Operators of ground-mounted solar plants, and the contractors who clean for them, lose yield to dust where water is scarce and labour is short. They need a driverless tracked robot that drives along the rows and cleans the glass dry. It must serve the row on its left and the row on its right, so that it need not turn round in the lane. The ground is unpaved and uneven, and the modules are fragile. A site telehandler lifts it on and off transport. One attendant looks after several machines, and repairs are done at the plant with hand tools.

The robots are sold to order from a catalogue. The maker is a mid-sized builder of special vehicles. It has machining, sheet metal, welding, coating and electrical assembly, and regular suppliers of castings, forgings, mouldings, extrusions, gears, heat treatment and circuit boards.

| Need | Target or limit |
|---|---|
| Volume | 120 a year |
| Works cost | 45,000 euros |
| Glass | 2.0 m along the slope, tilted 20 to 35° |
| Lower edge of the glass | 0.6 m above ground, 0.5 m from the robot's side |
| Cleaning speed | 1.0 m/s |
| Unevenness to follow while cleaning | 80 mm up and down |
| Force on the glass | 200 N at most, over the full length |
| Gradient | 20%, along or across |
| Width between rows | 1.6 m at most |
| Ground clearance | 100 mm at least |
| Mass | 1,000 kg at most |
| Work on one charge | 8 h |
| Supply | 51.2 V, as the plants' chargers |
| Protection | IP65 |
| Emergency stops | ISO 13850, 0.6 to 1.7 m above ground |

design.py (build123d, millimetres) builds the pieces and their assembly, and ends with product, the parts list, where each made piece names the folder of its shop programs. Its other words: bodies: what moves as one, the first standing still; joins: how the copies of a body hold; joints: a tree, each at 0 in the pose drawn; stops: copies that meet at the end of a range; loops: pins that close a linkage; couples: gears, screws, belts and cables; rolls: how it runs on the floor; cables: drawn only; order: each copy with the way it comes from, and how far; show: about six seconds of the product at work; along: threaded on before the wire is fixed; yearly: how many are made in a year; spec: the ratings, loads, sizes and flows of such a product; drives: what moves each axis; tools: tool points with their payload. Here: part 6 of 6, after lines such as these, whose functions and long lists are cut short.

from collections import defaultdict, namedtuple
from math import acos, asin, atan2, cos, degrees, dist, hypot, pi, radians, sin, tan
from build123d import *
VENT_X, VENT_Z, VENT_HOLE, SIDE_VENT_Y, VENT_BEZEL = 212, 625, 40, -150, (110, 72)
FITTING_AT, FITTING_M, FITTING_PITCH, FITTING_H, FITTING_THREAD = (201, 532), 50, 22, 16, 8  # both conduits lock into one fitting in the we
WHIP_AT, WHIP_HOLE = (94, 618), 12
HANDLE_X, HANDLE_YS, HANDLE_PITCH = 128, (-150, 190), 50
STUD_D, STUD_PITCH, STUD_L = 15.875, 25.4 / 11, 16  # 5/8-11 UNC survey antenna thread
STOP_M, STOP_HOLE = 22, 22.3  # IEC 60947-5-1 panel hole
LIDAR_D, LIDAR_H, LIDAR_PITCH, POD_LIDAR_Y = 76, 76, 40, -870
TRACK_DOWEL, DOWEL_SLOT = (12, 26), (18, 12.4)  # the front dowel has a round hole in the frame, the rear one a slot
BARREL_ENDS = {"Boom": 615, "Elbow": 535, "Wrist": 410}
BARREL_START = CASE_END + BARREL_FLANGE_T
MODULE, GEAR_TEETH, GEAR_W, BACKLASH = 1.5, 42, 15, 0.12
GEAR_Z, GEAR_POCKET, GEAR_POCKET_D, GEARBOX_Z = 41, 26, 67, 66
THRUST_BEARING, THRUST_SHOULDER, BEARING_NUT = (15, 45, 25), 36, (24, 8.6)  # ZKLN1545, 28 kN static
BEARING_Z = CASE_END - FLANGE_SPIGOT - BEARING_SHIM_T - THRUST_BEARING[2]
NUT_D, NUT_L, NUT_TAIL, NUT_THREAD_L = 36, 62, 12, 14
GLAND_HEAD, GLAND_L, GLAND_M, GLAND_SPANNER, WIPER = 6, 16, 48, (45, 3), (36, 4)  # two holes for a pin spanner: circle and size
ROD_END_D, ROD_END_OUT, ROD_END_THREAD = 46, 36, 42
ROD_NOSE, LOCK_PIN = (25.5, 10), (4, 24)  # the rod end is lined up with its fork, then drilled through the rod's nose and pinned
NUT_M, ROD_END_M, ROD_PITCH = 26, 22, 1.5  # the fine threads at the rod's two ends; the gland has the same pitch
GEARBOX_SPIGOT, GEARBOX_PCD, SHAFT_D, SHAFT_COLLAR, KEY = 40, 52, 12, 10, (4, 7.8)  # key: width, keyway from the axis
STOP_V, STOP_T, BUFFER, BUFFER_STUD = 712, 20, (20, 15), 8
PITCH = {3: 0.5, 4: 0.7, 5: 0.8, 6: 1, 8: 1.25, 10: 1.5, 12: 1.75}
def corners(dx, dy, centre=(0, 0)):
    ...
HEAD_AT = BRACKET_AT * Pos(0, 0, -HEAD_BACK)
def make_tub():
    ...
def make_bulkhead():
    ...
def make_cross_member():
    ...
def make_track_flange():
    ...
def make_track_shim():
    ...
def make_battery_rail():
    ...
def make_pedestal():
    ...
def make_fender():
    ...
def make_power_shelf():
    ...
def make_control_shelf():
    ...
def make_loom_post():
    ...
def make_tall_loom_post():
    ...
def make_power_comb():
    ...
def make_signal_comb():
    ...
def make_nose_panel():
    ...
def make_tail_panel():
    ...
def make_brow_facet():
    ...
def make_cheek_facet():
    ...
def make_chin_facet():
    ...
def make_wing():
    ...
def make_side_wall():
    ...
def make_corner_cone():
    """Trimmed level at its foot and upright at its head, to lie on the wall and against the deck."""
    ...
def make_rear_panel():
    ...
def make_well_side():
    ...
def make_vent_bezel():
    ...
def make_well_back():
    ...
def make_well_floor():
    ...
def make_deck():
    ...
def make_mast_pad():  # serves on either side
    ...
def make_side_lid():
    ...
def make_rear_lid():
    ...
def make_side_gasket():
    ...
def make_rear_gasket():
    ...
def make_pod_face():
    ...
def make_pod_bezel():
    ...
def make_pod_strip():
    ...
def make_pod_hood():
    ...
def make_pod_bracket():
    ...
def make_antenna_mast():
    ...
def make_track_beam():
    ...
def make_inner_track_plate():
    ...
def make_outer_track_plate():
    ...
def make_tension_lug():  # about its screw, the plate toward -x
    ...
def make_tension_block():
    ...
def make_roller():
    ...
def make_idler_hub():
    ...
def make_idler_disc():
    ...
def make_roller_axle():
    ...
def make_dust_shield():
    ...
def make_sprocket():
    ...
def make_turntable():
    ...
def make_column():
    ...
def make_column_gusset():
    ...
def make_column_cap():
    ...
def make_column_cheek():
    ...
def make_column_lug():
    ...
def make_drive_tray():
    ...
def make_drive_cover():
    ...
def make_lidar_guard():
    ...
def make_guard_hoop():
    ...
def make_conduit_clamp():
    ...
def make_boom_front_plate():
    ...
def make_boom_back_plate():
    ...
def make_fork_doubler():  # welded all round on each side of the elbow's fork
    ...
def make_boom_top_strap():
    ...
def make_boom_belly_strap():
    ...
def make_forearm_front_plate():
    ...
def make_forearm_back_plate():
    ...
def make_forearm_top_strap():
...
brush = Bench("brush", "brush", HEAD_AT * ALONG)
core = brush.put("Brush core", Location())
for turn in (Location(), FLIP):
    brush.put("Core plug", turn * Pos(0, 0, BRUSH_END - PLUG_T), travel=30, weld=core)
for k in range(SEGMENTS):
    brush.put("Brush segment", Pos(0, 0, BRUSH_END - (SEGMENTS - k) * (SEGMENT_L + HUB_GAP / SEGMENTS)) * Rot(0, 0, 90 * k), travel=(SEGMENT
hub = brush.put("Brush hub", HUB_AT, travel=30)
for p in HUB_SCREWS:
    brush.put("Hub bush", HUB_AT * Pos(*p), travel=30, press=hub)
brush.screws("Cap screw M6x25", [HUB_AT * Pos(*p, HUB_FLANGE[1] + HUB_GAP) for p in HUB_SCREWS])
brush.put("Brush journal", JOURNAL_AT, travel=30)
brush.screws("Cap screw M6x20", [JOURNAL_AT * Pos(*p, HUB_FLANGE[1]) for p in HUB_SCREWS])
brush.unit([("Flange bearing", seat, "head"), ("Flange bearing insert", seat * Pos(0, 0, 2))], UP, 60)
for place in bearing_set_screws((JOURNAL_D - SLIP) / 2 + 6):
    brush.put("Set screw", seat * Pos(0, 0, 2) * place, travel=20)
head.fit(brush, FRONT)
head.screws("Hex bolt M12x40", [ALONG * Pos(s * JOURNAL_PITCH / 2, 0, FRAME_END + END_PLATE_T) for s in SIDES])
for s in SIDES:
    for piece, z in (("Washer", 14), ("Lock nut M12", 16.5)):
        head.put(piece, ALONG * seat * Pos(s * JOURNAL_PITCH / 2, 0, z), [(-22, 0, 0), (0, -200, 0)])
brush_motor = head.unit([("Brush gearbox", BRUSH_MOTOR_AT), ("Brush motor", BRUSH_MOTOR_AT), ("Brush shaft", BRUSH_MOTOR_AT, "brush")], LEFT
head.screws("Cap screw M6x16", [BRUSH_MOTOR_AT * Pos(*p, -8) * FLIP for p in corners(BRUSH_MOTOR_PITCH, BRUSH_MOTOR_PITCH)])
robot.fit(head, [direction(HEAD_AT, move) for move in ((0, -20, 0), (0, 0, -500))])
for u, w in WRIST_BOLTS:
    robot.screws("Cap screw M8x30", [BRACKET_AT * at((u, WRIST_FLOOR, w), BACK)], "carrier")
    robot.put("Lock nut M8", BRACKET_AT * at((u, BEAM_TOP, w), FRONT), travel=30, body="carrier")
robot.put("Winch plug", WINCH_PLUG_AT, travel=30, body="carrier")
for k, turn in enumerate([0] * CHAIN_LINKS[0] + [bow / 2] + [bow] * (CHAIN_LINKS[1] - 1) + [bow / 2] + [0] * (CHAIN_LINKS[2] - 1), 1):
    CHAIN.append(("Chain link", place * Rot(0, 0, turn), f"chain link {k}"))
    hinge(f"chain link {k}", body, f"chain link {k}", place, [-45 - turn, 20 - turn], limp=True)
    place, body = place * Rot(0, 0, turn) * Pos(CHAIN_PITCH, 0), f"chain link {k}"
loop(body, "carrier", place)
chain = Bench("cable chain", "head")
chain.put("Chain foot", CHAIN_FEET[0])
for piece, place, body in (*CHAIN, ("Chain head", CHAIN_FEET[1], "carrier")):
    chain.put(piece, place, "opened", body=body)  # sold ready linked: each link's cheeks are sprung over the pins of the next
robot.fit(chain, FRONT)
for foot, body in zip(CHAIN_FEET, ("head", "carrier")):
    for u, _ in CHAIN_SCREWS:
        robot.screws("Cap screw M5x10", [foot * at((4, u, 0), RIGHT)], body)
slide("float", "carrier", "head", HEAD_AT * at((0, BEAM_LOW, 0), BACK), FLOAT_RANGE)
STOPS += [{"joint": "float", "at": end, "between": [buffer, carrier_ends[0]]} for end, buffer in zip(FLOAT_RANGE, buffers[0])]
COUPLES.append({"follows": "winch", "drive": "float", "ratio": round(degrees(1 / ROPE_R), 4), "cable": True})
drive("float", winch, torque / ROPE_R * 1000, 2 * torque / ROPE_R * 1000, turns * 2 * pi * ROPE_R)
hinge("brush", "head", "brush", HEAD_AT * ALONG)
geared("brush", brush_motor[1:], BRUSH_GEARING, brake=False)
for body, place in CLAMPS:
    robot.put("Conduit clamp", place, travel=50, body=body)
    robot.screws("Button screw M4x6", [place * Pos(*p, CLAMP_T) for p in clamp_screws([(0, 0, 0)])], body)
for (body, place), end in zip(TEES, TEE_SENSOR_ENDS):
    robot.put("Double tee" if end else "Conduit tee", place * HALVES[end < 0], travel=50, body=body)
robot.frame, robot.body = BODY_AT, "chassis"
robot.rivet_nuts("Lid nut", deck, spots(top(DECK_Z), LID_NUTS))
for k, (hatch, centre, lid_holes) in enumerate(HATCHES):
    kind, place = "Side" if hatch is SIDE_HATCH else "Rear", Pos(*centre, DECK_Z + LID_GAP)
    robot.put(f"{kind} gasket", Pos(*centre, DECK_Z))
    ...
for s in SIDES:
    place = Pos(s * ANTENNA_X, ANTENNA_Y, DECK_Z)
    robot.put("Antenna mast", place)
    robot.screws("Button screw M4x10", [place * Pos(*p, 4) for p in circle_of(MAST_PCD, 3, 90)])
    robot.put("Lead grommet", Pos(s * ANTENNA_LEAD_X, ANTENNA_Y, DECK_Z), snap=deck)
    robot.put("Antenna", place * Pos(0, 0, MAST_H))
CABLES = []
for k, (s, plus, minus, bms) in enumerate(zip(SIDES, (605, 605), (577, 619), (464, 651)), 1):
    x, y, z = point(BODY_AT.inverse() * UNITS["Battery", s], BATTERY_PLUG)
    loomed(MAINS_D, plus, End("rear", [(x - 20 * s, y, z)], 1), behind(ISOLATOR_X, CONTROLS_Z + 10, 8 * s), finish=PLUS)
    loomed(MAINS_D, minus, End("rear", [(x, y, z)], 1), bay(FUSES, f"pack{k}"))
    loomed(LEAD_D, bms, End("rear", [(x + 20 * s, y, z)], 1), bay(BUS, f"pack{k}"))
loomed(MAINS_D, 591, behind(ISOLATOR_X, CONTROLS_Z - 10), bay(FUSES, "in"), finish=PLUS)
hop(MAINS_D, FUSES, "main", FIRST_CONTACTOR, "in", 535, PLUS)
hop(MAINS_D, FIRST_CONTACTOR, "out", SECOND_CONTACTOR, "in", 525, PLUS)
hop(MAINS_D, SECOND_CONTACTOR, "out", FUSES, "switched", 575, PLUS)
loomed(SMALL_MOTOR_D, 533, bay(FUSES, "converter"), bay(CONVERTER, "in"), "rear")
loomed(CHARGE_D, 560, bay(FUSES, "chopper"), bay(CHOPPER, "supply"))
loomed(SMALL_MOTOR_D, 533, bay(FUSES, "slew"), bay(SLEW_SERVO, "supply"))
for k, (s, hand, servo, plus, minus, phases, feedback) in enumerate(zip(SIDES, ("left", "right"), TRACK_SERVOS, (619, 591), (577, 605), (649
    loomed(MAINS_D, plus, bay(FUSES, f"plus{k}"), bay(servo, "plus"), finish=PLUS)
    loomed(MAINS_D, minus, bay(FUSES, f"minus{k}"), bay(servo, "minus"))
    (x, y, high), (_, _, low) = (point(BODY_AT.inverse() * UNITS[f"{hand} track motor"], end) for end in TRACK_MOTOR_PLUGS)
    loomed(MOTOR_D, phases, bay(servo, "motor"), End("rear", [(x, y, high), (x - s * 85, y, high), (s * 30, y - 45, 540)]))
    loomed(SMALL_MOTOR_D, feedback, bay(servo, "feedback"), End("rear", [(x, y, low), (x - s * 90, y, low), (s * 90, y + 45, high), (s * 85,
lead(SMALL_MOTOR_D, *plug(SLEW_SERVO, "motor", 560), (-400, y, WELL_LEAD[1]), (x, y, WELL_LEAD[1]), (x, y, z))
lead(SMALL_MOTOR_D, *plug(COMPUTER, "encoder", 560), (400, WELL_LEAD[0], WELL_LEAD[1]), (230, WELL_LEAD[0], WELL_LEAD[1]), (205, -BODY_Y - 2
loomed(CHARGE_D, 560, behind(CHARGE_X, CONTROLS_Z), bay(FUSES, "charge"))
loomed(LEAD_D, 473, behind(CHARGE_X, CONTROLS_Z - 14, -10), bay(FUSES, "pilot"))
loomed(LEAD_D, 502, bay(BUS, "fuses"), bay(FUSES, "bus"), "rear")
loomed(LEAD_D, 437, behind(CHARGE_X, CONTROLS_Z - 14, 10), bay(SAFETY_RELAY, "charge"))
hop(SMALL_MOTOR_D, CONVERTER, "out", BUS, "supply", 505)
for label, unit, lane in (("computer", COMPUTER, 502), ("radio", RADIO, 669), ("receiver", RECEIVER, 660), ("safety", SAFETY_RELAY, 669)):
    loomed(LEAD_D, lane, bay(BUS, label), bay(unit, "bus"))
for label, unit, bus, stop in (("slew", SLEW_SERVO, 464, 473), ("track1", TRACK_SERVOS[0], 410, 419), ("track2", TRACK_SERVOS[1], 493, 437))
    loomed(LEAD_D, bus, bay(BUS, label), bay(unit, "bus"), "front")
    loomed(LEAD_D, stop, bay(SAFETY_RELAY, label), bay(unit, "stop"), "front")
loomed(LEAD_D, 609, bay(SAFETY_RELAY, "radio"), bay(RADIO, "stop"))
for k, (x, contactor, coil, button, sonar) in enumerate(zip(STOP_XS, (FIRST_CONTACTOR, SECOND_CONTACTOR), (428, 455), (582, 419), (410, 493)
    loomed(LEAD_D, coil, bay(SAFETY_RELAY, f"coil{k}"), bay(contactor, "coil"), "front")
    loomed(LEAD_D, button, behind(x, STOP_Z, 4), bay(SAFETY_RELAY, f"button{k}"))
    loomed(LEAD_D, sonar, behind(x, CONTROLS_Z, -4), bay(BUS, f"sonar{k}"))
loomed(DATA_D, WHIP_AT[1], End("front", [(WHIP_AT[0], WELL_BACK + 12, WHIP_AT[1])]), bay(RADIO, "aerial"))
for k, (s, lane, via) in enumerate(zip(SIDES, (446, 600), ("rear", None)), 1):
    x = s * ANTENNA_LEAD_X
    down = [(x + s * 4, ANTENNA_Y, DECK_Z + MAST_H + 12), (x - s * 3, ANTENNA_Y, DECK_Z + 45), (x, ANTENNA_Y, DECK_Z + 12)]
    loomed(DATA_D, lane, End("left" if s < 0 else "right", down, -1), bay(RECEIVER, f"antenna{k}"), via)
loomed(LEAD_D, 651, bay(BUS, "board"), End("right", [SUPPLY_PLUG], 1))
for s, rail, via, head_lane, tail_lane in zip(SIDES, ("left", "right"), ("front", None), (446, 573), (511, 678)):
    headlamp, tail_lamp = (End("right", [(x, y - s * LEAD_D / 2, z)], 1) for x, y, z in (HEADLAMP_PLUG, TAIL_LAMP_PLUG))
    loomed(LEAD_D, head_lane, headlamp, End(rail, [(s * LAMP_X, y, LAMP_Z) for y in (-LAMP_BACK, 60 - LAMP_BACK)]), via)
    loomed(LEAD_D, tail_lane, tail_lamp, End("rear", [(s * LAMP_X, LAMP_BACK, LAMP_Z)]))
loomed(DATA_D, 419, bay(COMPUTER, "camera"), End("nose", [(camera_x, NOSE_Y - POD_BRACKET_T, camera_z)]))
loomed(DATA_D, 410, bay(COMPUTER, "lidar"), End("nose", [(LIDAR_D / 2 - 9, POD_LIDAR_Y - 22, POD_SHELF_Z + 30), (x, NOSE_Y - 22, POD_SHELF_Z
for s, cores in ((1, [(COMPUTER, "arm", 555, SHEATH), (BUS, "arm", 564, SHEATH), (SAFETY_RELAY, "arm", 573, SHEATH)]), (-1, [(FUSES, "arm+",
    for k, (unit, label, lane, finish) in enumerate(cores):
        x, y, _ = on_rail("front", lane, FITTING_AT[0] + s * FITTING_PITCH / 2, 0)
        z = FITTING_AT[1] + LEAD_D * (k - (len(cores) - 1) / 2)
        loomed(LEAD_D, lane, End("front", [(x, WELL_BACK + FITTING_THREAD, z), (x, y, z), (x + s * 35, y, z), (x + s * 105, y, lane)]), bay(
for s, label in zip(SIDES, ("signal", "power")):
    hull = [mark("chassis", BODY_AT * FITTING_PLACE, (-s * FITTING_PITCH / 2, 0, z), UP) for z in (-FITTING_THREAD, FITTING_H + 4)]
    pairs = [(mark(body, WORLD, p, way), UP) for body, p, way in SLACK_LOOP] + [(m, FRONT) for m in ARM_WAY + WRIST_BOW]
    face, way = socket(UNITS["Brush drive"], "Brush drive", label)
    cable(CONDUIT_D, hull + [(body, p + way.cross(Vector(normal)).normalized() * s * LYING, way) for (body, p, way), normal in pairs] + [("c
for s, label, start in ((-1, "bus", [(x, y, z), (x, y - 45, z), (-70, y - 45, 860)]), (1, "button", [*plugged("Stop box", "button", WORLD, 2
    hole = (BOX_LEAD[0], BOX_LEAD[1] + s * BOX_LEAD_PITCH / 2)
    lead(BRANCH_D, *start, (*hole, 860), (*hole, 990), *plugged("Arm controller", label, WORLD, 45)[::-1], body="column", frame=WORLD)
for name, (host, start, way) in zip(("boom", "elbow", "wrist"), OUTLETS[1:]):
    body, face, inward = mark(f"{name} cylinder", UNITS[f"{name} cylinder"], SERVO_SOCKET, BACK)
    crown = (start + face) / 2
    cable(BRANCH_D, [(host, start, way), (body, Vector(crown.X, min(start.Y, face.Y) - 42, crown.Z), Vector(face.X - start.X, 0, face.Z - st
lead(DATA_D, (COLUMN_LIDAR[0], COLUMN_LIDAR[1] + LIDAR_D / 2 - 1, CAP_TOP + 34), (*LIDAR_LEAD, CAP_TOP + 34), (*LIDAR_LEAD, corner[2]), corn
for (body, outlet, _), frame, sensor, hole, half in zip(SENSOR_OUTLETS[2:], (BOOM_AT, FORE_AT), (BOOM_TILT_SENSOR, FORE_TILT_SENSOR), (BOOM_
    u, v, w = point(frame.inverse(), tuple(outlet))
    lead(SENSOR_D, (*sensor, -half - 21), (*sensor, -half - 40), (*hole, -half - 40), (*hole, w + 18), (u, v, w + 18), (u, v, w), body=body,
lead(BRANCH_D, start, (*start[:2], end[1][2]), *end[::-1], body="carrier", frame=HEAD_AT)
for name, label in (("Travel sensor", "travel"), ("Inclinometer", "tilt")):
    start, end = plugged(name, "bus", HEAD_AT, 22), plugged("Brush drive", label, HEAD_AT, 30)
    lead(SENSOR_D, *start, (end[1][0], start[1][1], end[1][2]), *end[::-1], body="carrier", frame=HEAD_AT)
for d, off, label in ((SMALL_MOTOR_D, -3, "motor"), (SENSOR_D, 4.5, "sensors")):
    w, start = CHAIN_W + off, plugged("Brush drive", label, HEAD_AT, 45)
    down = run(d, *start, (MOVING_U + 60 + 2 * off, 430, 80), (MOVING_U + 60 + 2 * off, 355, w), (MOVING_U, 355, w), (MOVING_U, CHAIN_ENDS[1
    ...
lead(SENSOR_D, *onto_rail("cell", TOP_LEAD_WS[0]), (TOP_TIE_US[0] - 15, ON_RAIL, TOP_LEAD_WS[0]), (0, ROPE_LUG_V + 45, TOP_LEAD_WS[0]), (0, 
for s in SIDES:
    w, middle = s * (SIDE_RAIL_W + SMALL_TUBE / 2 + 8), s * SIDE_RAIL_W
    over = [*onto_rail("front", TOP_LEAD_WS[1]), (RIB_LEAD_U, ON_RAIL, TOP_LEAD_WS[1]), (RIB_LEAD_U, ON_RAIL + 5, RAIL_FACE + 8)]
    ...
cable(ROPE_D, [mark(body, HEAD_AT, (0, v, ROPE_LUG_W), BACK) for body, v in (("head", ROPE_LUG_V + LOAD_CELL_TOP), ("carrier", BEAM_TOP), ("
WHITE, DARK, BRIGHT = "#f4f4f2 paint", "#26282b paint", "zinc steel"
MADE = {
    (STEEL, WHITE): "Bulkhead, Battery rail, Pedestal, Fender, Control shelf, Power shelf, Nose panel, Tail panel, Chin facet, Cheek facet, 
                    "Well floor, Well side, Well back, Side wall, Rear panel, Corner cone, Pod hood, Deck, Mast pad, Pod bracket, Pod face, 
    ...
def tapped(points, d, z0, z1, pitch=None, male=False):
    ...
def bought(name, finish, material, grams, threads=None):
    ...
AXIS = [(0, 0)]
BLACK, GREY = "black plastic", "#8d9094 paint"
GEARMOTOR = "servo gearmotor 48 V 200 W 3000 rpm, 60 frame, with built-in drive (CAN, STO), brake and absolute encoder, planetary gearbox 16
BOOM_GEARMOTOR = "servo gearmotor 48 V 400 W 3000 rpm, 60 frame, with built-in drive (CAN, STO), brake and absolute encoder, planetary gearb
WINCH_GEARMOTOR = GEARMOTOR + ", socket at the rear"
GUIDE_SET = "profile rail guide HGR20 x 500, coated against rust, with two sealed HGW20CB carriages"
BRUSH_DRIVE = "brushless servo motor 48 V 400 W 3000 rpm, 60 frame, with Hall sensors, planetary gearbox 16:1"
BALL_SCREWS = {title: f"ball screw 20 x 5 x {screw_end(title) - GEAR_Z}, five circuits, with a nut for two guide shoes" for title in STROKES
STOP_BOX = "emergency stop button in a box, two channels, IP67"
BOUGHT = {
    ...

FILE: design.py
    **{(size + part).capitalize(): entry for size, unit, grams in (("", GEARMOTOR, 1500), ("boom ", BOOM_GEARMOTOR, 1900), ("winch ", WINCH_GEARMOTOR, 1500)) for part, entry in (
        ("gearbox", bought(unit, "aluminium", "steel", 950, tapped(GEARBOX_SCREWS, 5, 0, 12))), ("servo motor", bought(unit, "#18191b paint", "aluminium", grams)),
        ("gearbox shaft", bought(unit, "steel", "steel", 50, tapped(AXIS, 4, 0.5 - SHAFT_COLLAR - GEAR_W, 11.5 - SHAFT_COLLAR - GEAR_W))))},
    **{f"{title} ball screw": bought(unit, "steel", "steel", round(2 * (screw_end(title) - GEAR_Z)),
                                     tapped(AXIS, 4, GEAR_Z + 0.5, GEAR_Z + 11.5) + tapped(AXIS, THRUST_BEARING[0], GEAR_Z + GEAR_W, BEARING_Z, 1, True)) for title, unit in BALL_SCREWS.items()},
    **{f"{title} ball nut": bought(unit, "steel", "steel", 380, tapped(AXIS, NUT_M, NUT_L, NUT_L - NUT_THREAD_L, ROD_PITCH)) for title, unit in BALL_SCREWS.items()},
    "Winch plug": bought("angled hybrid plug M15 x 1 for 48 V, 24 V, CAN and STO, keyed, IP67", BLACK, "zinc", 45, tapped(AXIS, SERVO_SOCKET_M, 2, WINCH_SOCKET_L, 1)),
    "Rod end": bought("maintenance-free rod end, bore 20, heavy shank M22 x 1.5", BRIGHT, "steel", 300, tapped(AXIS, ROD_END_M, -ROD_END_OUT, -ROD_END_OUT - ROD_END_THREAD, ROD_PITCH, True)),
    "Wiper": bought("rod wiper seal 28 x 36 x 4", "black rubber", "rubber NBR", 3),
    "Lashing ring": bought("weld-on folding ring for lashing, towing and lifting, 20 kN", DARK, "steel", 380),
    "Guide rail": bought(GUIDE_SET, "steel", "steel", 1100),
    "Carriage": bought(GUIDE_SET, "steel", "steel", 400),
    "Buffer": bought("rubber buffer 20 x 15 with M6 stud", "black rubber", "rubber", 10, tapped(AXIS, 6, 0, -BUFFER_STUD, male=True)),
    "Load cell": bought("tension load cell 1 kN with clevis and rope terminal", "stainless steel", "stainless steel", 140),
    **{f"Chain {part}": bought("cable chain 22 x 36, pitch 31, radius 60, with end brackets", "#c9ccd0 plastic", "PA6", grams) for part, grams in (("foot", 12), ("link", 6), ("head", 12))},
    "Brush segment": bought("nylon bristle segment 270 x 209 for a 60 square core", "#0e0e12 plastic", "PA6", 750),
    "Brush gearbox": bought(BRUSH_DRIVE, WHITE, "steel", 1200), "Brush motor": bought(BRUSH_DRIVE, "#6f93d6 paint", "aluminium", 1400), "Brush shaft": bought(BRUSH_DRIVE, "steel", "steel", 90),
    "Flange bearing": bought("self-aligning flange bearing UCFL205", "#3d5a8c paint", "cast iron", 480),
    "Flange bearing insert": bought("self-aligning flange bearing UCFL205", "steel", "steel", 150, [
        {"male": False, "d": 6, "pitch": PITCH[6], "from": point(place, (0, 0, 0)), "to": point(place, (0, 0, -4.5))} for place in bearing_set_screws(17)]),
    "Hub bush": bought("rubber coupling bush 6 x 14 x 12 with steel sleeve", "black rubber", "rubber", 6),
    "Whisker switch": bought("limit switch with spring whisker, 24 V, IP67", "#c9ccd0 paint", "zinc", 110), "Sonar": bought("ultrasonic distance sensor 24 V, CAN, IP67", "white plastic", "ABS", 60),
    "Battery": bought("LiFePO4 battery pack 51.2 V 200 Ah with BMS, fuses, protection and thermistors", "#3a3f47 paint", "steel", 85000),
    "Track servo drive": bought("servo drive 48 V 120 A peak, CAN, with STO and safe brake output", GREY, "aluminium", 2200),
    "Slew servo drive": bought("servo drive 48 V 25 A peak, CAN, with STO and safe brake output", GREY, "aluminium", 400),
    "Brake chopper": bought("brake chopper 58 V with resistor, 300 W, 3 kW for 3 s", GREY, "aluminium", 1000),
    "Converter": bought("DC/DC converter 48 V to 24 V 300 W", GREY, "aluminium", 900), "Contactor": bought("contactor 250 A with precharge, coil 24 V", BLACK, "PA6", 450),
    "Fuse box": bought("fuse box 80 V with a minus bar and a charge relay, coil 24 V with pilot input and CAN release: main fuse 200 A, branch fuses 10, 20, 40, 63, 63, 80 and 80 A", BLACK, "PA6", 1600),
    "Bus box": bought("24 V and CAN distributor, each outlet electronically fused at 1 to 4 A", BLACK, "PA6", 350),
    "Arm controller": bought("motion controller for four axes 24 V, CAN, with safety terminals and a powered Ethernet port, IP65", GREY, "aluminium", 450),
    "Computer": bought("fanless navigation and motion computer 24 V 40 W", DARK, "aluminium", 1900),
    "RTK receiver": bought("two-antenna RTK receiver with inertial unit 24 V 4 W", GREY, "aluminium", 450), "Radio": bought("radio modem with remote stop 24 V 5 W", GREY, "aluminium", 300),
    "Safety relay": bought("two-channel safety relay 24 V with delayed outputs and an interlock input", "yellow plastic", "PA6", 300),
    "Brush drive": bought("brushless motor drive 48 V 25 A peak, CAN, STO, in a terminal box with fused outlets and two plug-in conduit fittings, IP67", "#18191b paint", "aluminium", 550),
    "Travel sensor": bought("laser distance sensor 24 V, CAN, IP67", "#c9ccd0 paint", "aluminium", 130), "Inclinometer": bought("inclinometer 24 V, CAN, IP67", BLACK, "aluminium", 60),
    "Junction box": bought("sensor junction box 24 V, CAN, with bridge input, IP67", BLACK, "PA6", 70),
    "Headlamp": bought("LED headlamp 24 V 12 W, IP67", "#5a5d62 paint", "aluminium", 170), "Lamp reflector": bought("LED headlamp 24 V 12 W, IP67", "chrome", "PC", 15),
    "Tail lamp": bought("LED tail lamp 24 V 4 W, IP67", BLACK, "aluminium", 170), "Tail lamp lens": bought("LED tail lamp 24 V 4 W, IP67", "red plastic", "PC", 15),
    "Lidar": bought("lidar sensor 24 V 8 W, IP67", "#0b1020 plastic", "aluminium", 420, tapped(corners(LIDAR_PITCH, LIDAR_PITCH), 4, 0, 9)),
    "Camera": bought("wide-angle camera 24 V 3 W, IP67", "#6a6c70 paint", "aluminium", 200), "Camera lens": bought("wide-angle camera 24 V 3 W, IP67", BLACK, "glass", 30),

    "Antenna": bought("GNSS survey antenna, 5/8-11 mount", "white plastic", "ASA", 300, tapped(AXIS, STUD_D, 0, STUD_L + 2, STUD_PITCH)),
    "Whip aerial": bought("whip aerial with bulkhead elbow M12 x 1", BLACK, "brass", 45, tapped(AXIS, WHIP_HOLE, 0, -12, 1, True)),
    "Vent": bought("membrane vent plug M40 x 1.5, IP67", "#4a4548 plastic", "PA6", 25, tapped(AXIS, VENT_HOLE, 0, -10, 1.5, True)),
    "Vent nut": bought("lock nut M40 x 1.5", BLACK, "PA6", 5, tapped(AXIS, VENT_HOLE, 0, 6, 1.5)),
    "Box grommet": bought("slit sealing grommet 26 for two cables of 10", "black rubber", "rubber", 3), "Chain grommet": bought("slit rubber cable bush 20", "black rubber", "rubber", 2),
    "Conduit fitting": bought("sealed gland M50 x 1.5 with locking teeth for two corrugated conduits, 300 N each", BLACK, "PA6", 45, tapped(AXIS, FITTING_M, 0, -FITTING_THREAD, 1.5, True)),
    "Fitting nut": bought("lock nut M50 x 1.5", BLACK, "PA6", 8, tapped(AXIS, FITTING_M, 0, 6, 1.5)),
    "Hoop cap": bought("rubber end cap for a rod of 14", "black rubber", "rubber EPDM", 1),
    "Barrel tie": bought("cable tie 4.8 x 250, weatherproof", BLACK, "PA6", 1),
    "Double tee": bought("sealed branch tee for two conduits, with a plug-in outlet fused at 15 A and a second for a sensor", BLACK, "PA6", 45),
    "Cover grommet": bought("slit sealing grommet 20 for a cable of 6 in a 1.5 mm wall", "black rubber", "rubber", 2), "Lead grommet": bought("slit sealing grommet 20 for a cable of 6", "black rubber", "rubber", 2),
    "Well grommet": bought("slit sealing grommet 20 for a cable of 8", "black rubber", "rubber", 2), "Link grommet": bought("slit rubber cable bush 14", "black rubber", "rubber", 1),
    "Conduit tee": bought("sealed branch tee for two conduits, with a plug-in outlet fused at 15 A", BLACK, "PA6", 30), "Drain valve": bought("duckbill drain valve 20", "black rubber", "rubber EPDM", 4),
    "Lamp gasket": bought("EPDM gasket for a lamp of 80", "black rubber", "rubber EPDM", 3), "Control gasket": bought("EPDM gasket for a panel flange 52 x 78", "black rubber", "rubber EPDM", 3),
    **{name: bought("cable tie 4.8 x 200, weatherproof", "white plastic", "PA6", 1) for name in ("Top rail tie", "Side rail tie", "Rib tie")},
    "Motor collar": bought("EPDM edge seal for a 3 mm wall, joined into a ring", "black rubber", "rubber EPDM", 50),
    "Lid handle": bought("bar handle 50, M5", "stainless steel", "stainless steel", 50, tapped([(0, s * HANDLE_PITCH / 2) for s in SIDES], 5, 0, 10)),
    "Stop button": bought("emergency stop button, two channels, IP67", "red plastic", "PA6", 90, tapped(AXIS, STOP_M, 0, -12, 1, True)),
    "Stop button nut": bought("ring nut M22 x 1", BLACK, "PA6", 3, tapped(AXIS, STOP_M, 0, 5, 1)), "Isolator": bought("battery isolator switch 250 A, IP67", "red plastic", "PA6", 250),
    "Charge socket": bought("charging socket 60 A with two pilot contacts, plug switch and cap, IP67", BLACK, "PA6", 120),
    "Stop box": bought(STOP_BOX, "yellow plastic", "PC", 130), "Stop box knob": bought(STOP_BOX, "red plastic", "PA6", 30),
    "Rear sonar": bought("ultrasonic obstacle sensor M22 x 1, 24 V, CAN, IP67", BLACK, "brass", 60, tapped(AXIS, STOP_M, 0, -12, 1, True)),
}
PIECES = {name: {"folder": name.lower().replace(" ", "_"), "material": material, "finish": finish} for (material, finish), names in MADE.items() for name in names.split(", ")} | BOUGHT
PIECES["Winch servo motor"]["threads"] = tapped([WINCH_SOCKET[:2]], SERVO_SOCKET_M, WINCH_SOCKET[2], WINCH_SOCKET[2] + WINCH_SOCKET_L, 1, True)
PIECES["Gland"]["threads"] = tapped(AXIS, GLAND_M, -GLAND_L, -GLAND_RELIEF, ROD_PITCH, True)  # like both ends of each rod, set in thread-locking sealant
for title, end in BARREL_ENDS.items():
    PIECES[f"{title} barrel"]["threads"] = tapped(AXIS, GLAND_M, end - GLAND_HEAD - BARREL_START, end - GLAND_HEAD - BARREL_START - GLAND_L, ROD_PITCH)


def copies(name, piece):
    return [place * piece for place in PLACES[name]]


if __name__ == "__main__":
    assembly = Compound(children=[
        *copies("Tub", make_tub()),  # Tub
        *copies("Bulkhead", make_bulkhead()),  # Bulkhead
        *copies("Cross member", make_cross_member()),  # Cross member
        *copies("Track flange", make_track_flange()),  # Track flange
        *copies("Battery rail", make_battery_rail()),  # Battery rail
        *copies("Pedestal", make_pedestal()),  # Pedestal
        *copies("Fender", make_fender()),  # Fender
        *copies("Power shelf", make_power_shelf()),  # Power shelf
        *copies("Control shelf", make_control_shelf()),  # Control shelf
        *copies("Nose panel", make_nose_panel()),  # Nose panel
        *copies("Tail panel", make_tail_panel()),  # Tail panel
        *copies("Chin facet", make_chin_facet()),  # Chin facet
        *copies("Cheek facet", make_cheek_facet()),  # Cheek facet
        *copies("Wing", make_wing()),  # Wing
        *copies("Brow facet", make_brow_facet()),  # Brow facet
        *copies("Corner cone", make_corner_cone()),  # Corner cone
        *copies("Well floor", make_well_floor()),  # Well floor
        *copies("Well side", make_well_side()),  # Well side
        *copies("Well back", make_well_back()),  # Well back
        *copies("Side wall", make_side_wall()),  # Side wall
        *copies("Rear panel", make_rear_panel()),  # Rear panel
        *copies("Pod hood", make_pod_hood()),  # Pod hood
        *copies("Loom post", make_loom_post()),  # Loom post
        *copies("Tall loom post", make_tall_loom_post()),  # Tall loom post
        *copies("Deck", make_deck()),  # Deck
        *copies("Mast pad", make_mast_pad()),  # Mast pad
        *copies("Track dowel", make_dowel(*TRACK_DOWEL)),  # Track dowel
        *copies("Track shim", make_track_shim()),  # Track shim
        *copies("Drain valve", make_drain_valve()),  # Drain valve
        *copies("Power comb", make_power_comb()),  # Power comb
        *copies("Cap screw M4x30", make_screw("Cap screw M4x30")),  # Cap screw M4x30
        *copies("Signal comb", make_signal_comb()),  # Signal comb
        *copies("Conduit fitting", make_conduit_fitting()),  # Conduit fitting
        *copies("Fitting nut", make_fitting_nut()),  # Fitting nut
        *copies("Motor collar", make_motor_collar()),  # Motor collar
        *copies("Track beam", make_track_beam()),  # Track beam
        *copies("Inner track plate", make_inner_track_plate()),  # Inner track plate
        *copies("Outer track plate", make_outer_track_plate()),  # Outer track plate
        *copies("Tension lug", make_tension_lug()),  # Tension lug
        *copies("Lashing ring", make_lashing_ring()),  # Lashing ring
        *copies("Roller axle", make_roller_axle()),  # Roller axle
        *copies("Roller", make_roller()),  # Roller
        *copies("Wheel bearing inner", make_wheel_bearing_inner()),  # Wheel bearing inner
        *copies("Wheel bearing outer", make_wheel_bearing_outer()),  # Wheel bearing outer
        *copies("Dust shield", make_dust_shield()),  # Dust shield
        *copies("Hex bolt M12x30", make_screw("Hex bolt M12x30")),  # Hex bolt M12x30
        *copies("Idler hub", make_idler_hub()),  # Idler hub
        *copies("Idler disc", make_idler_disc()),  # Idler disc
        *copies("Cap screw M8x30", make_screw("Cap screw M8x30")),  # Cap screw M8x30
        *copies("Tension block", make_tension_block()),  # Tension block
        *copies("Hex bolt M12x60", make_screw("Hex bolt M12x60")),  # Hex bolt M12x60
        *copies("Hex bolt M10x110", make_screw("Hex bolt M10x110")),  # Hex bolt M10x110
        *copies("Jam nut", make_jam_nut()),  # Jam nut
        *copies("Track gearmotor", make_track_gearmotor()),  # Track gearmotor
        *copies("Track drive flange", make_track_drive_flange()),  # Track drive flange
        *copies("Cap screw M10x25", make_screw("Cap screw M10x25")),  # Cap screw M10x25
        *copies("Hex bolt M12x35", make_screw("Hex bolt M12x35")),  # Hex bolt M12x35
        *copies("Sprocket", make_sprocket()),  # Sprocket
        *copies("Cap screw M10x30", make_screw("Cap screw M10x30")),  # Cap screw M10x30
        *copies("Track", make_track()),  # Track
        *copies("Battery", make_battery()),  # Battery
        *copies("Cap screw M8x16", make_screw("Cap screw M8x16")),  # Cap screw M8x16
        *copies("Rivet nut M5", make_rivet_nut(5)),  # Rivet nut M5
        *copies("Slew servo drive", make_cased("Slew servo drive")),  # Slew servo drive
        *copies("Cap screw M5x12", make_screw("Cap screw M5x12")),  # Cap screw M5x12
        *copies("Track servo drive", make_cased("Track servo drive")),  # Track servo drive
        *copies("Brake chopper", make_cased("Brake chopper")),  # Brake chopper
        *copies("Contactor", make_cased("Contactor")),  # Contactor
        *copies("Fuse box", make_cased("Fuse box")),  # Fuse box
        *copies("Computer", make_cased("Computer")),  # Computer
        *copies("Radio", make_cased("Radio")),  # Radio
        *copies("RTK receiver", make_cased("RTK receiver")),  # RTK receiver
        *copies("Bus box", make_cased("Bus box")),  # Bus box
        *copies("Converter", make_cased("Converter")),  # Converter
        *copies("Safety relay", make_cased("Safety relay")),  # Safety relay
        *copies("Standoff", make_standoff()),  # Standoff
        *copies("IO board", make_io_board()),  # IO board
        *copies("Cap screw M3x6", make_screw("Cap screw M3x6")),  # Cap screw M3x6
        *copies("Rivet nut M4", make_rivet_nut(4)),  # Rivet nut M4
        *copies("Lamp gasket", make_lamp_gasket()),  # Lamp gasket
        *copies("Headlamp", make_lamp()),  # Headlamp
        *copies("Lamp reflector", make_lamp_reflector()),  # Lamp reflector
        *copies("Button screw M4x12", make_screw("Button screw M4x12")),  # Button screw M4x12
        *copies("Tail lamp", make_lamp()),  # Tail lamp
        *copies("Tail lamp lens", make_lamp_reflector()),  # Tail lamp lens
        *copies("Rear sonar", make_rear_sonar()),  # Rear sonar
        *copies("Stop button nut", make_stop_button_nut()),  # Stop button nut
        *copies("Stop button", make_stop_button()),  # Stop button
        *copies("Control gasket", make_control_gasket()),  # Control gasket
        *copies("Isolator", make_isolator()),  # Isolator
        *copies("Charge socket", make_charge_socket()),  # Charge socket
        *copies("Vent bezel", make_vent_bezel()),  # Vent bezel
        *copies("Vent", make_vent()),  # Vent
        *copies("Vent nut", make_vent_nut()),  # Vent nut
        *copies("Well grommet", make_well_grommet()),  # Well grommet
        *copies("Whip aerial", make_whip_aerial()),  # Whip aerial
        *copies("Thin nut", make_thin_nut()),  # Thin nut
        *copies("Lead grommet", make_lead_grommet()),  # Lead grommet
        *copies("Pod bracket", make_pod_bracket()),  # Pod bracket
        *copies("Lidar", make_lidar()),  # Lidar
        *copies("Button screw M4x8", make_screw("Button screw M4x8")),  # Button screw M4x8
        *copies("Camera", make_camera()),  # Camera
        *copies("Camera lens", make_camera_lens()),  # Camera lens
        *copies("Pod face", make_pod_face()),  # Pod face
        *copies("Pod bezel", make_pod_bezel()),  # Pod bezel
        *copies("Pod strip", make_pod_strip()),  # Pod strip
        *copies("Slew chock", make_slew_chock()),  # Slew chock
        *copies("Button screw M4x10", make_screw("Button screw M4x10")),  # Button screw M4x10
        *copies("Slew housing", make_slew_housing()),  # Slew housing
        *copies("Slew ring", make_slew_ring()),  # Slew ring
        *copies("Slew motor", make_slew_motor()),  # Slew motor
        *copies("Cap screw M12x30", make_screw("Cap screw M12x30")),  # Cap screw M12x30
        *copies("Turntable", make_turntable()),  # Turntable
        *copies("Column", make_column()),  # Column
        *copies("Column gusset", make_column_gusset()),  # Column gusset
        *copies("Column cap", make_column_cap()),  # Column cap
        *copies("Guard hoop", make_guard_hoop()),  # Guard hoop
        *copies("Column cheek", make_column_cheek()),  # Column cheek
        *copies("Pin stop", make_pin_stop()),  # Pin stop
        *copies("Column lug", make_column_lug()),  # Column lug
        *copies("Hoop cap", make_hoop_cap()),  # Hoop cap
        *copies("Turntable chock", make_turntable_chock()),  # Turntable chock
        *copies("Cap screw M12x35", make_screw("Cap screw M12x35")),  # Cap screw M12x35
        *copies("Drive tray", make_drive_tray()),  # Drive tray
        *copies("Cap screw M5x10", make_screw("Cap screw M5x10")),  # Cap screw M5x10
        *copies("Arm controller", make_cased("Arm controller")),  # Arm controller
        *copies("Stop box", make_cased("Stop box")),  # Stop box
        *copies("Stop box knob", make_stop_box_knob()),  # Stop box knob
        *copies("Drive cover", make_drive_cover()),  # Drive cover
        *copies("Box grommet", make_box_grommet()),  # Box grommet
        *copies("Button screw M4x6", make_screw("Button screw M4x6")),  # Button screw M4x6
        *copies("Boom back plate", make_boom_back_plate()),  # Boom back plate
        *copies("Boom top strap", make_boom_top_strap()),  # Boom top strap
        *copies("Boom belly strap", make_boom_belly_strap()),  # Boom belly strap
        *copies("Boom front plate", make_boom_front_plate()),  # Boom front plate
        *copies("Elbow cylinder lug", make_elbow_cylinder_lug()),  # Elbow cylinder lug
        *copies("Boom cylinder lug", make_boom_cylinder_lug()),  # Boom cylinder lug
        *copies("Fork doubler", make_fork_doubler()),  # Fork doubler
        *copies("Boom boss", make_boom_boss()),  # Boom boss
        *copies("Boom bush", make_boom_bush()),  # Boom bush
        *copies("Link grommet", make_link_grommet()),  # Link grommet
        *copies("Inclinometer", make_cased("Inclinometer")),  # Inclinometer
        *copies("Boom pin", make_boom_pin()),  # Boom pin
        *copies("Grease nipple", make_grease_nipple()),  # Grease nipple
        *copies("Boom pin cap", make_boom_pin_cap()),  # Boom pin cap
        *copies("Button screw M8x12", make_screw("Button screw M8x12")),  # Button screw M8x12
        *copies("Lidar guard", make_lidar_guard()),  # Lidar guard
        *copies("Cap screw M4x20", make_screw("Cap screw M4x20")),  # Cap screw M4x20
        *copies("Cover grommet", make_cover_grommet()),  # Cover grommet
        *copies("Forearm back plate", make_forearm_back_plate()),  # Forearm back plate
        *copies("Forearm top strap", make_forearm_top_strap()),  # Forearm top strap

        *copies("Forearm belly strap", make_forearm_belly_strap()),  # Forearm belly strap
        *copies("Forearm front plate", make_forearm_front_plate()),  # Forearm front plate
        *copies("Wrist cylinder lug", make_wrist_cylinder_lug()),  # Wrist cylinder lug
        *copies("Arm boss", make_arm_boss()),  # Arm boss
        *copies("Arm bush", make_arm_bush()),  # Arm bush
        *copies("Arm pin", make_arm_pin()),  # Arm pin
        *copies("Arm pin cap", make_arm_pin_cap()),  # Arm pin cap
        *copies("Wrist base", make_wrist_base()),  # Wrist base
        *copies("Winch bush wall", make_winch_bush_wall()),  # Winch bush wall
        *copies("Winch motor wall", make_winch_motor_wall()),  # Winch motor wall
        *copies("Wrist cheek", make_wrist_cheek()),  # Wrist cheek
        *copies("Winch gearbox", make_gearbox()),  # Winch gearbox
        *copies("Winch servo motor", make_winch_servo_motor()),  # Winch servo motor
        *copies("Winch gearbox shaft", make_gearbox_shaft()),  # Winch gearbox shaft
        *copies("Gearbox", make_gearbox()),  # Gearbox
        *copies("Servo motor", make_servo_motor()),  # Servo motor
        *copies("Gearbox shaft", make_gearbox_shaft()),  # Gearbox shaft
        *copies("Button screw M5x16", make_screw("Button screw M5x16")),  # Button screw M5x16
        *copies("Winch drum", make_winch_drum()),  # Winch drum
        *copies("Gear washer", make_gear_washer()),  # Gear washer
        *copies("Rope keeper", make_rope_keeper()),  # Rope keeper
        *copies("Keeper plate", make_keeper_plate()),  # Keeper plate
        *copies("Long link boss", make_long_link_boss()),  # Long link boss
        *copies("Elbow rocker", make_elbow_rocker()),  # Elbow rocker
        *copies("Link bush", make_link_bush()),  # Link bush
        *copies("Long link pin", make_long_link_pin()),  # Long link pin
        *copies("Link pin cap", make_link_pin_cap()),  # Link pin cap
        *copies("Short link boss", make_short_link_boss()),  # Short link boss
        *copies("Elbow link", make_elbow_link()),  # Elbow link
        *copies("Short link pin", make_short_link_pin()),  # Short link pin
        *copies("Wrist rocker", make_wrist_rocker()),  # Wrist rocker
        *copies("Wrist link", make_wrist_link()),  # Wrist link
        *copies("Gear case", make_gear_case()),  # Gear case
        *copies("Boom ball screw", make_boom_ball_screw()),  # Boom ball screw
        *copies("Boom ball nut", make_ball_nut()),  # Boom ball nut
        *copies("Guide shoe", make_guide_shoe()),  # Guide shoe
        *copies("Boom rod", make_boom_rod()),  # Boom rod
        *copies("Boom stop tube", make_boom_stop_tube()),  # Boom stop tube
        *copies("Barrel flange", make_barrel_flange()),  # Barrel flange
        *copies("Boom barrel", make_boom_barrel()),  # Boom barrel
        *copies("Bearing shim", make_bearing_shim()),  # Bearing shim
        *copies("Thrust bearing inner", make_thrust_bearing_inner()),  # Thrust bearing inner
        *copies("Thrust bearing outer", make_thrust_bearing_outer()),  # Thrust bearing outer
        *copies("Bearing nut", make_bearing_nut()),  # Bearing nut
        *copies("Boom gearbox", make_gearbox()),  # Boom gearbox
        *copies("Boom servo motor", make_boom_servo_motor()),  # Boom servo motor
        *copies("Boom gearbox shaft", make_gearbox_shaft()),  # Boom gearbox shaft
        *copies("Gear", make_gear()),  # Gear
        *copies("Case cover", make_case_cover()),  # Case cover
        *copies("Tang", make_tang()),  # Tang
        *copies("Breather", make_breather()),  # Breather
        *copies("Cap screw M6x80", make_screw("Cap screw M6x80")),  # Cap screw M6x80
        *copies("Cap screw M6x20", make_screw("Cap screw M6x20")),  # Cap screw M6x20
        *copies("Gland", make_gland()),  # Gland
        *copies("Wiper", make_wiper()),  # Wiper
        *copies("Rod end", make_rod_end()),  # Rod end
        *copies("Lock pin", make_dowel(*LOCK_PIN)),  # Lock pin
        *copies("Barrel tie", make_barrel_tie()),  # Barrel tie
        *copies("Lug pin", make_lug_pin()),  # Lug pin
        *copies("Elbow ball screw", make_elbow_ball_screw()),  # Elbow ball screw
        *copies("Elbow ball nut", make_ball_nut()),  # Elbow ball nut
        *copies("Elbow rod", make_elbow_rod()),  # Elbow rod
        *copies("Elbow stop tube", make_elbow_stop_tube()),  # Elbow stop tube
        *copies("Elbow barrel", make_elbow_barrel()),  # Elbow barrel
        *copies("Apex pin", make_apex_pin()),  # Apex pin
        *copies("Wrist ball screw", make_wrist_ball_screw()),  # Wrist ball screw
        *copies("Wrist ball nut", make_ball_nut()),  # Wrist ball nut
        *copies("Wrist rod", make_wrist_rod()),  # Wrist rod
        *copies("Wrist barrel", make_wrist_barrel()),  # Wrist barrel
        *copies("Top rail", make_top_rail()),  # Top rail
        *copies("Rope bracket", make_rope_bracket()),  # Rope bracket
        *copies("Rope lug", make_rope_lug()),  # Rope lug
        *copies("Wide washer", make_wide_washer()),  # Wide washer
        *copies("Hex bolt M6x60", make_screw("Hex bolt M6x60")),  # Hex bolt M6x60
        *copies("Chain bracket", make_chain_bracket()),  # Chain bracket
        *copies("Chain grommet", make_chain_grommet()),  # Chain grommet
        *copies("Post", make_post()),  # Post
        *copies("Left post", make_left_post()),  # Left post
        *copies("Post foot", make_post_foot()),  # Post foot
        *copies("Stay block", make_stay_block()),  # Stay block
        *copies("Hex bolt M6x65", make_screw("Hex bolt M6x65")),  # Hex bolt M6x65
        *copies("Pad chock", make_pad_chock()),  # Pad chock
        *copies("Post cap", make_post_cap()),  # Post cap
        *copies("Guide pad", make_guide_pad()),  # Guide pad
        *copies("Post gusset", make_post_gusset()),  # Post gusset
        *copies("Stay", make_stay()),  # Stay
        *copies("Stop bracket", make_stop_bracket()),  # Stop bracket
        *copies("Rivet nut M6", make_rivet_nut(6)),  # Rivet nut M6
        *copies("Guide rail", make_guide_rail()),  # Guide rail
        *copies("Carriage", make_carriage()),  # Carriage
        *copies("Cap screw M5x30", make_screw("Cap screw M5x30")),  # Cap screw M5x30
        *copies("Buffer", make_buffer()),  # Buffer
        *copies("Carrier beam", make_carrier_beam()),  # Carrier beam
        *copies("Carrier pad", make_carrier_pad()),  # Carrier pad
        *copies("Carrier end", make_carrier_end()),  # Carrier end
        *copies("Carrier gusset", make_carrier_gusset()),  # Carrier gusset
        *copies("Carriage chock", make_carriage_chock()),  # Carriage chock
        *copies("Cap screw M5x25", make_screw("Cap screw M5x25")),  # Cap screw M5x25
        *copies("Brush drive", make_cased("Brush drive")),  # Brush drive
        *copies("Travel sensor", make_cased("Travel sensor")),  # Travel sensor
        *copies("Junction box", make_cased("Junction box")),  # Junction box
        *copies("Tie bar", make_tie_bar()),  # Tie bar
        *copies("Tie rib", make_tie_rib()),  # Tie rib
        *copies("Button screw M6x12", make_screw("Button screw M6x12")),  # Button screw M6x12
        *copies("Load cell", make_load_cell()),  # Load cell
        *copies("Lock nut M8", make_lock_nut_m8()),  # Lock nut M8
        *copies("Back rail", make_back_rail()),  # Back rail
        *copies("Rib", make_rib()),  # Rib
        *copies("Front rail", make_front_rail()),  # Front rail
        *copies("Motor plate", make_motor_plate()),  # Motor plate
        *copies("Hanger", make_hanger()),  # Hanger
        *copies("Bearing plate", make_bearing_plate()),  # Bearing plate
        *copies("Crush sleeve", make_crush_sleeve()),  # Crush sleeve
        *copies("Hex bolt M6x55", make_screw("Hex bolt M6x55")),  # Hex bolt M6x55
        *copies("Lock nut M6", make_lock_nut_m6()),  # Lock nut M6
        *copies("Whisker switch", make_whisker_switch()),  # Whisker switch
        *copies("Sonar", make_sonar()),  # Sonar
        *copies("Top rail tie", make_top_rail_tie()),  # Top rail tie
        *copies("Side rail tie", make_side_rail_tie()),  # Side rail tie
        *copies("Rib tie", make_rib_tie()),  # Rib tie
        *copies("Brush core", make_brush_core()),  # Brush core
        *copies("Core plug", make_core_plug()),  # Core plug
        *copies("Brush segment", make_brush_segment()),  # Brush segment
        *copies("Brush hub", make_brush_hub()),  # Brush hub
        *copies("Hub bush", make_hub_bush()),  # Hub bush
        *copies("Cap screw M6x25", make_screw("Cap screw M6x25")),  # Cap screw M6x25
        *copies("Brush journal", make_brush_journal()),  # Brush journal
        *copies("Flange bearing", make_flange_bearing()),  # Flange bearing
        *copies("Flange bearing insert", make_flange_bearing_insert()),  # Flange bearing insert
        *copies("Set screw", make_set_screw()),  # Set screw
        *copies("Hex bolt M12x40", make_screw("Hex bolt M12x40")),  # Hex bolt M12x40
        *copies("Washer", make_washer()),  # Washer
        *copies("Lock nut M12", make_lock_nut_m12()),  # Lock nut M12
        *copies("Brush gearbox", make_brush_gearbox()),  # Brush gearbox
        *copies("Brush motor", make_brush_motor()),  # Brush motor
        *copies("Brush shaft", make_brush_shaft()),  # Brush shaft
        *copies("Cap screw M6x16", make_screw("Cap screw M6x16")),  # Cap screw M6x16
        *copies("Winch plug", make_winch_plug()),  # Winch plug
        *copies("Chain foot", make_chain_foot()),  # Chain foot
        *copies("Chain link", make_chain_link()),  # Chain link
        *copies("Chain head", make_chain_head()),  # Chain head
        *copies("Conduit clamp", make_conduit_clamp()),  # Conduit clamp
        *copies("Conduit tee", make_conduit_tee()),  # Conduit tee
        *copies("Double tee", make_double_tee()),  # Double tee
        *copies("Lid nut", make_lid_nut()),  # Lid nut
        *copies("Side gasket", make_side_gasket()),  # Side gasket
        *copies("Side lid", make_side_lid()),  # Side lid
        *copies("Lid handle", make_lid_handle()),  # Lid handle
        *copies("Button screw M5x10", make_screw("Button screw M5x10")),  # Button screw M5x10
        *copies("Rear gasket", make_rear_gasket()),  # Rear gasket
        *copies("Rear lid", make_rear_lid()),  # Rear lid
        *copies("Antenna mast", make_antenna_mast()),  # Antenna mast
        *copies("Antenna", make_antenna()),  # Antenna
    ])

product = {
    "name": "Tracked solar panel cleaning robot",
    "yearly": 120,
    "pieces": PIECES,
    "bodies": dict(BODIES),
    "joins": JOINS,
    "joints": JOINTS,
    "stops": STOPS,
    "loops": LOOPS,
    "couples": COUPLES,
    "drives": DRIVES,
    "rolls": {"along": FRONT, "wheels": [["left track", "Sprocket-1"], ["right track", "Sprocket-2"]]},

    # Rails: 51.2 V, 200 A from two packs, through the isolator, the main fuse and two contactors in series; every return goes to the fuse box's minus bar.
    # Ahead of the contactors: the converter (10 A) and the charging socket (63 A, 10 mm2). The socket is dead until the charger's 24 V on its pilot lead closes the charge relay,
    # which the packs' BMS release over the fuse box's CAN lead. The socket's plug switch is an input of the safety relay: plugged in, every drive's STO and both contactors stay open.
    # 24 V, 12.5 A from the converter to the bus box, which fuses each lead for its cores: computer and arm 4 A, IO board 3 A, the others 1 A.
    # Track motors, 55 A rated: a track servo drive each, fused at 80 A, 35 mm2 in, 3 x 16 mm2 out; brake and encoder by an 8 mm lead. Slew motor, brake, encoder: the slew servo drive, 20 A.
    # Boom, elbow, wrist and winch motors have their drives, brakes and encoders built in: one 10 mm branch each (48 V, 24 V, CAN, STO), from a tee or the brush drive's box, fused there at 15 A.
    # Power conduit: one pair of 6 mm2, fused at 40 A. Signal conduit: a 7 mm cable for 24 V, CAN, STO and the column's stop button, and the column lidar's data cable.
    # Brush motor and Hall sensors: the brush drive on the carrier, fused in its box at 15 A; 8 mm cable through the chain.
    # Slew encoder, pod lidar and camera: the computer, by their own leads. Boom and forearm inclinometers: the second outlet of a tee each.
    # Column lidar: the arm controller's powered Ethernet port; the column tee's branch carries that data cable beside the controller's 24 V, CAN and stop circuit.
    # The carrier's inclinometer and travel sensor, and the arm controller: the arm's bus. Rear sonars and the packs' BMS: the bus box.
    # Load cell, head sonars and whiskers: the junction box on the head, which is on the arm's bus through the chain.
    # Antennas: RTK receiver. Whip aerial: radio. Lamps: two switched outputs of the IO board.
    # Three stop buttons and the radio stop: the safety relay. The drives brake into the chopper (63 A) for 0.5 s; then it opens every drive's STO, which closes the brakes, and both contactors.
    "cables": CABLES,
    "order": robot.steps,
    "tools": [{"on": "Brush core-1", "at": point(HEAD_AT, (0, 0, 0)), "payload_kg": 10}],  # dust and water in the bristles: the head itself is drawn
    "show": [{"move": {"slew": 60, "boom": -15, "elbow": -10, "wrist": 25}, "seconds": 1.5},
             {"move": {"slew": 0, "boom": 12, "elbow": -15, "wrist": 3, "brush": 720}, "seconds": 1.5},
             {"move": {"float": -100, "brush": 2160, "roll": 400}, "seconds": 1.5, "steady": True},
             {"move": {"float": 50, "brush": 3600, "roll": 800}, "seconds": 1.5, "steady": True},
             {"move": {"float": 0, "boom": 0, "elbow": 0, "wrist": 0}, "seconds": 1}],
    "spec": {"grams": 880000, "volts": 51.2, "ip": 65},
}
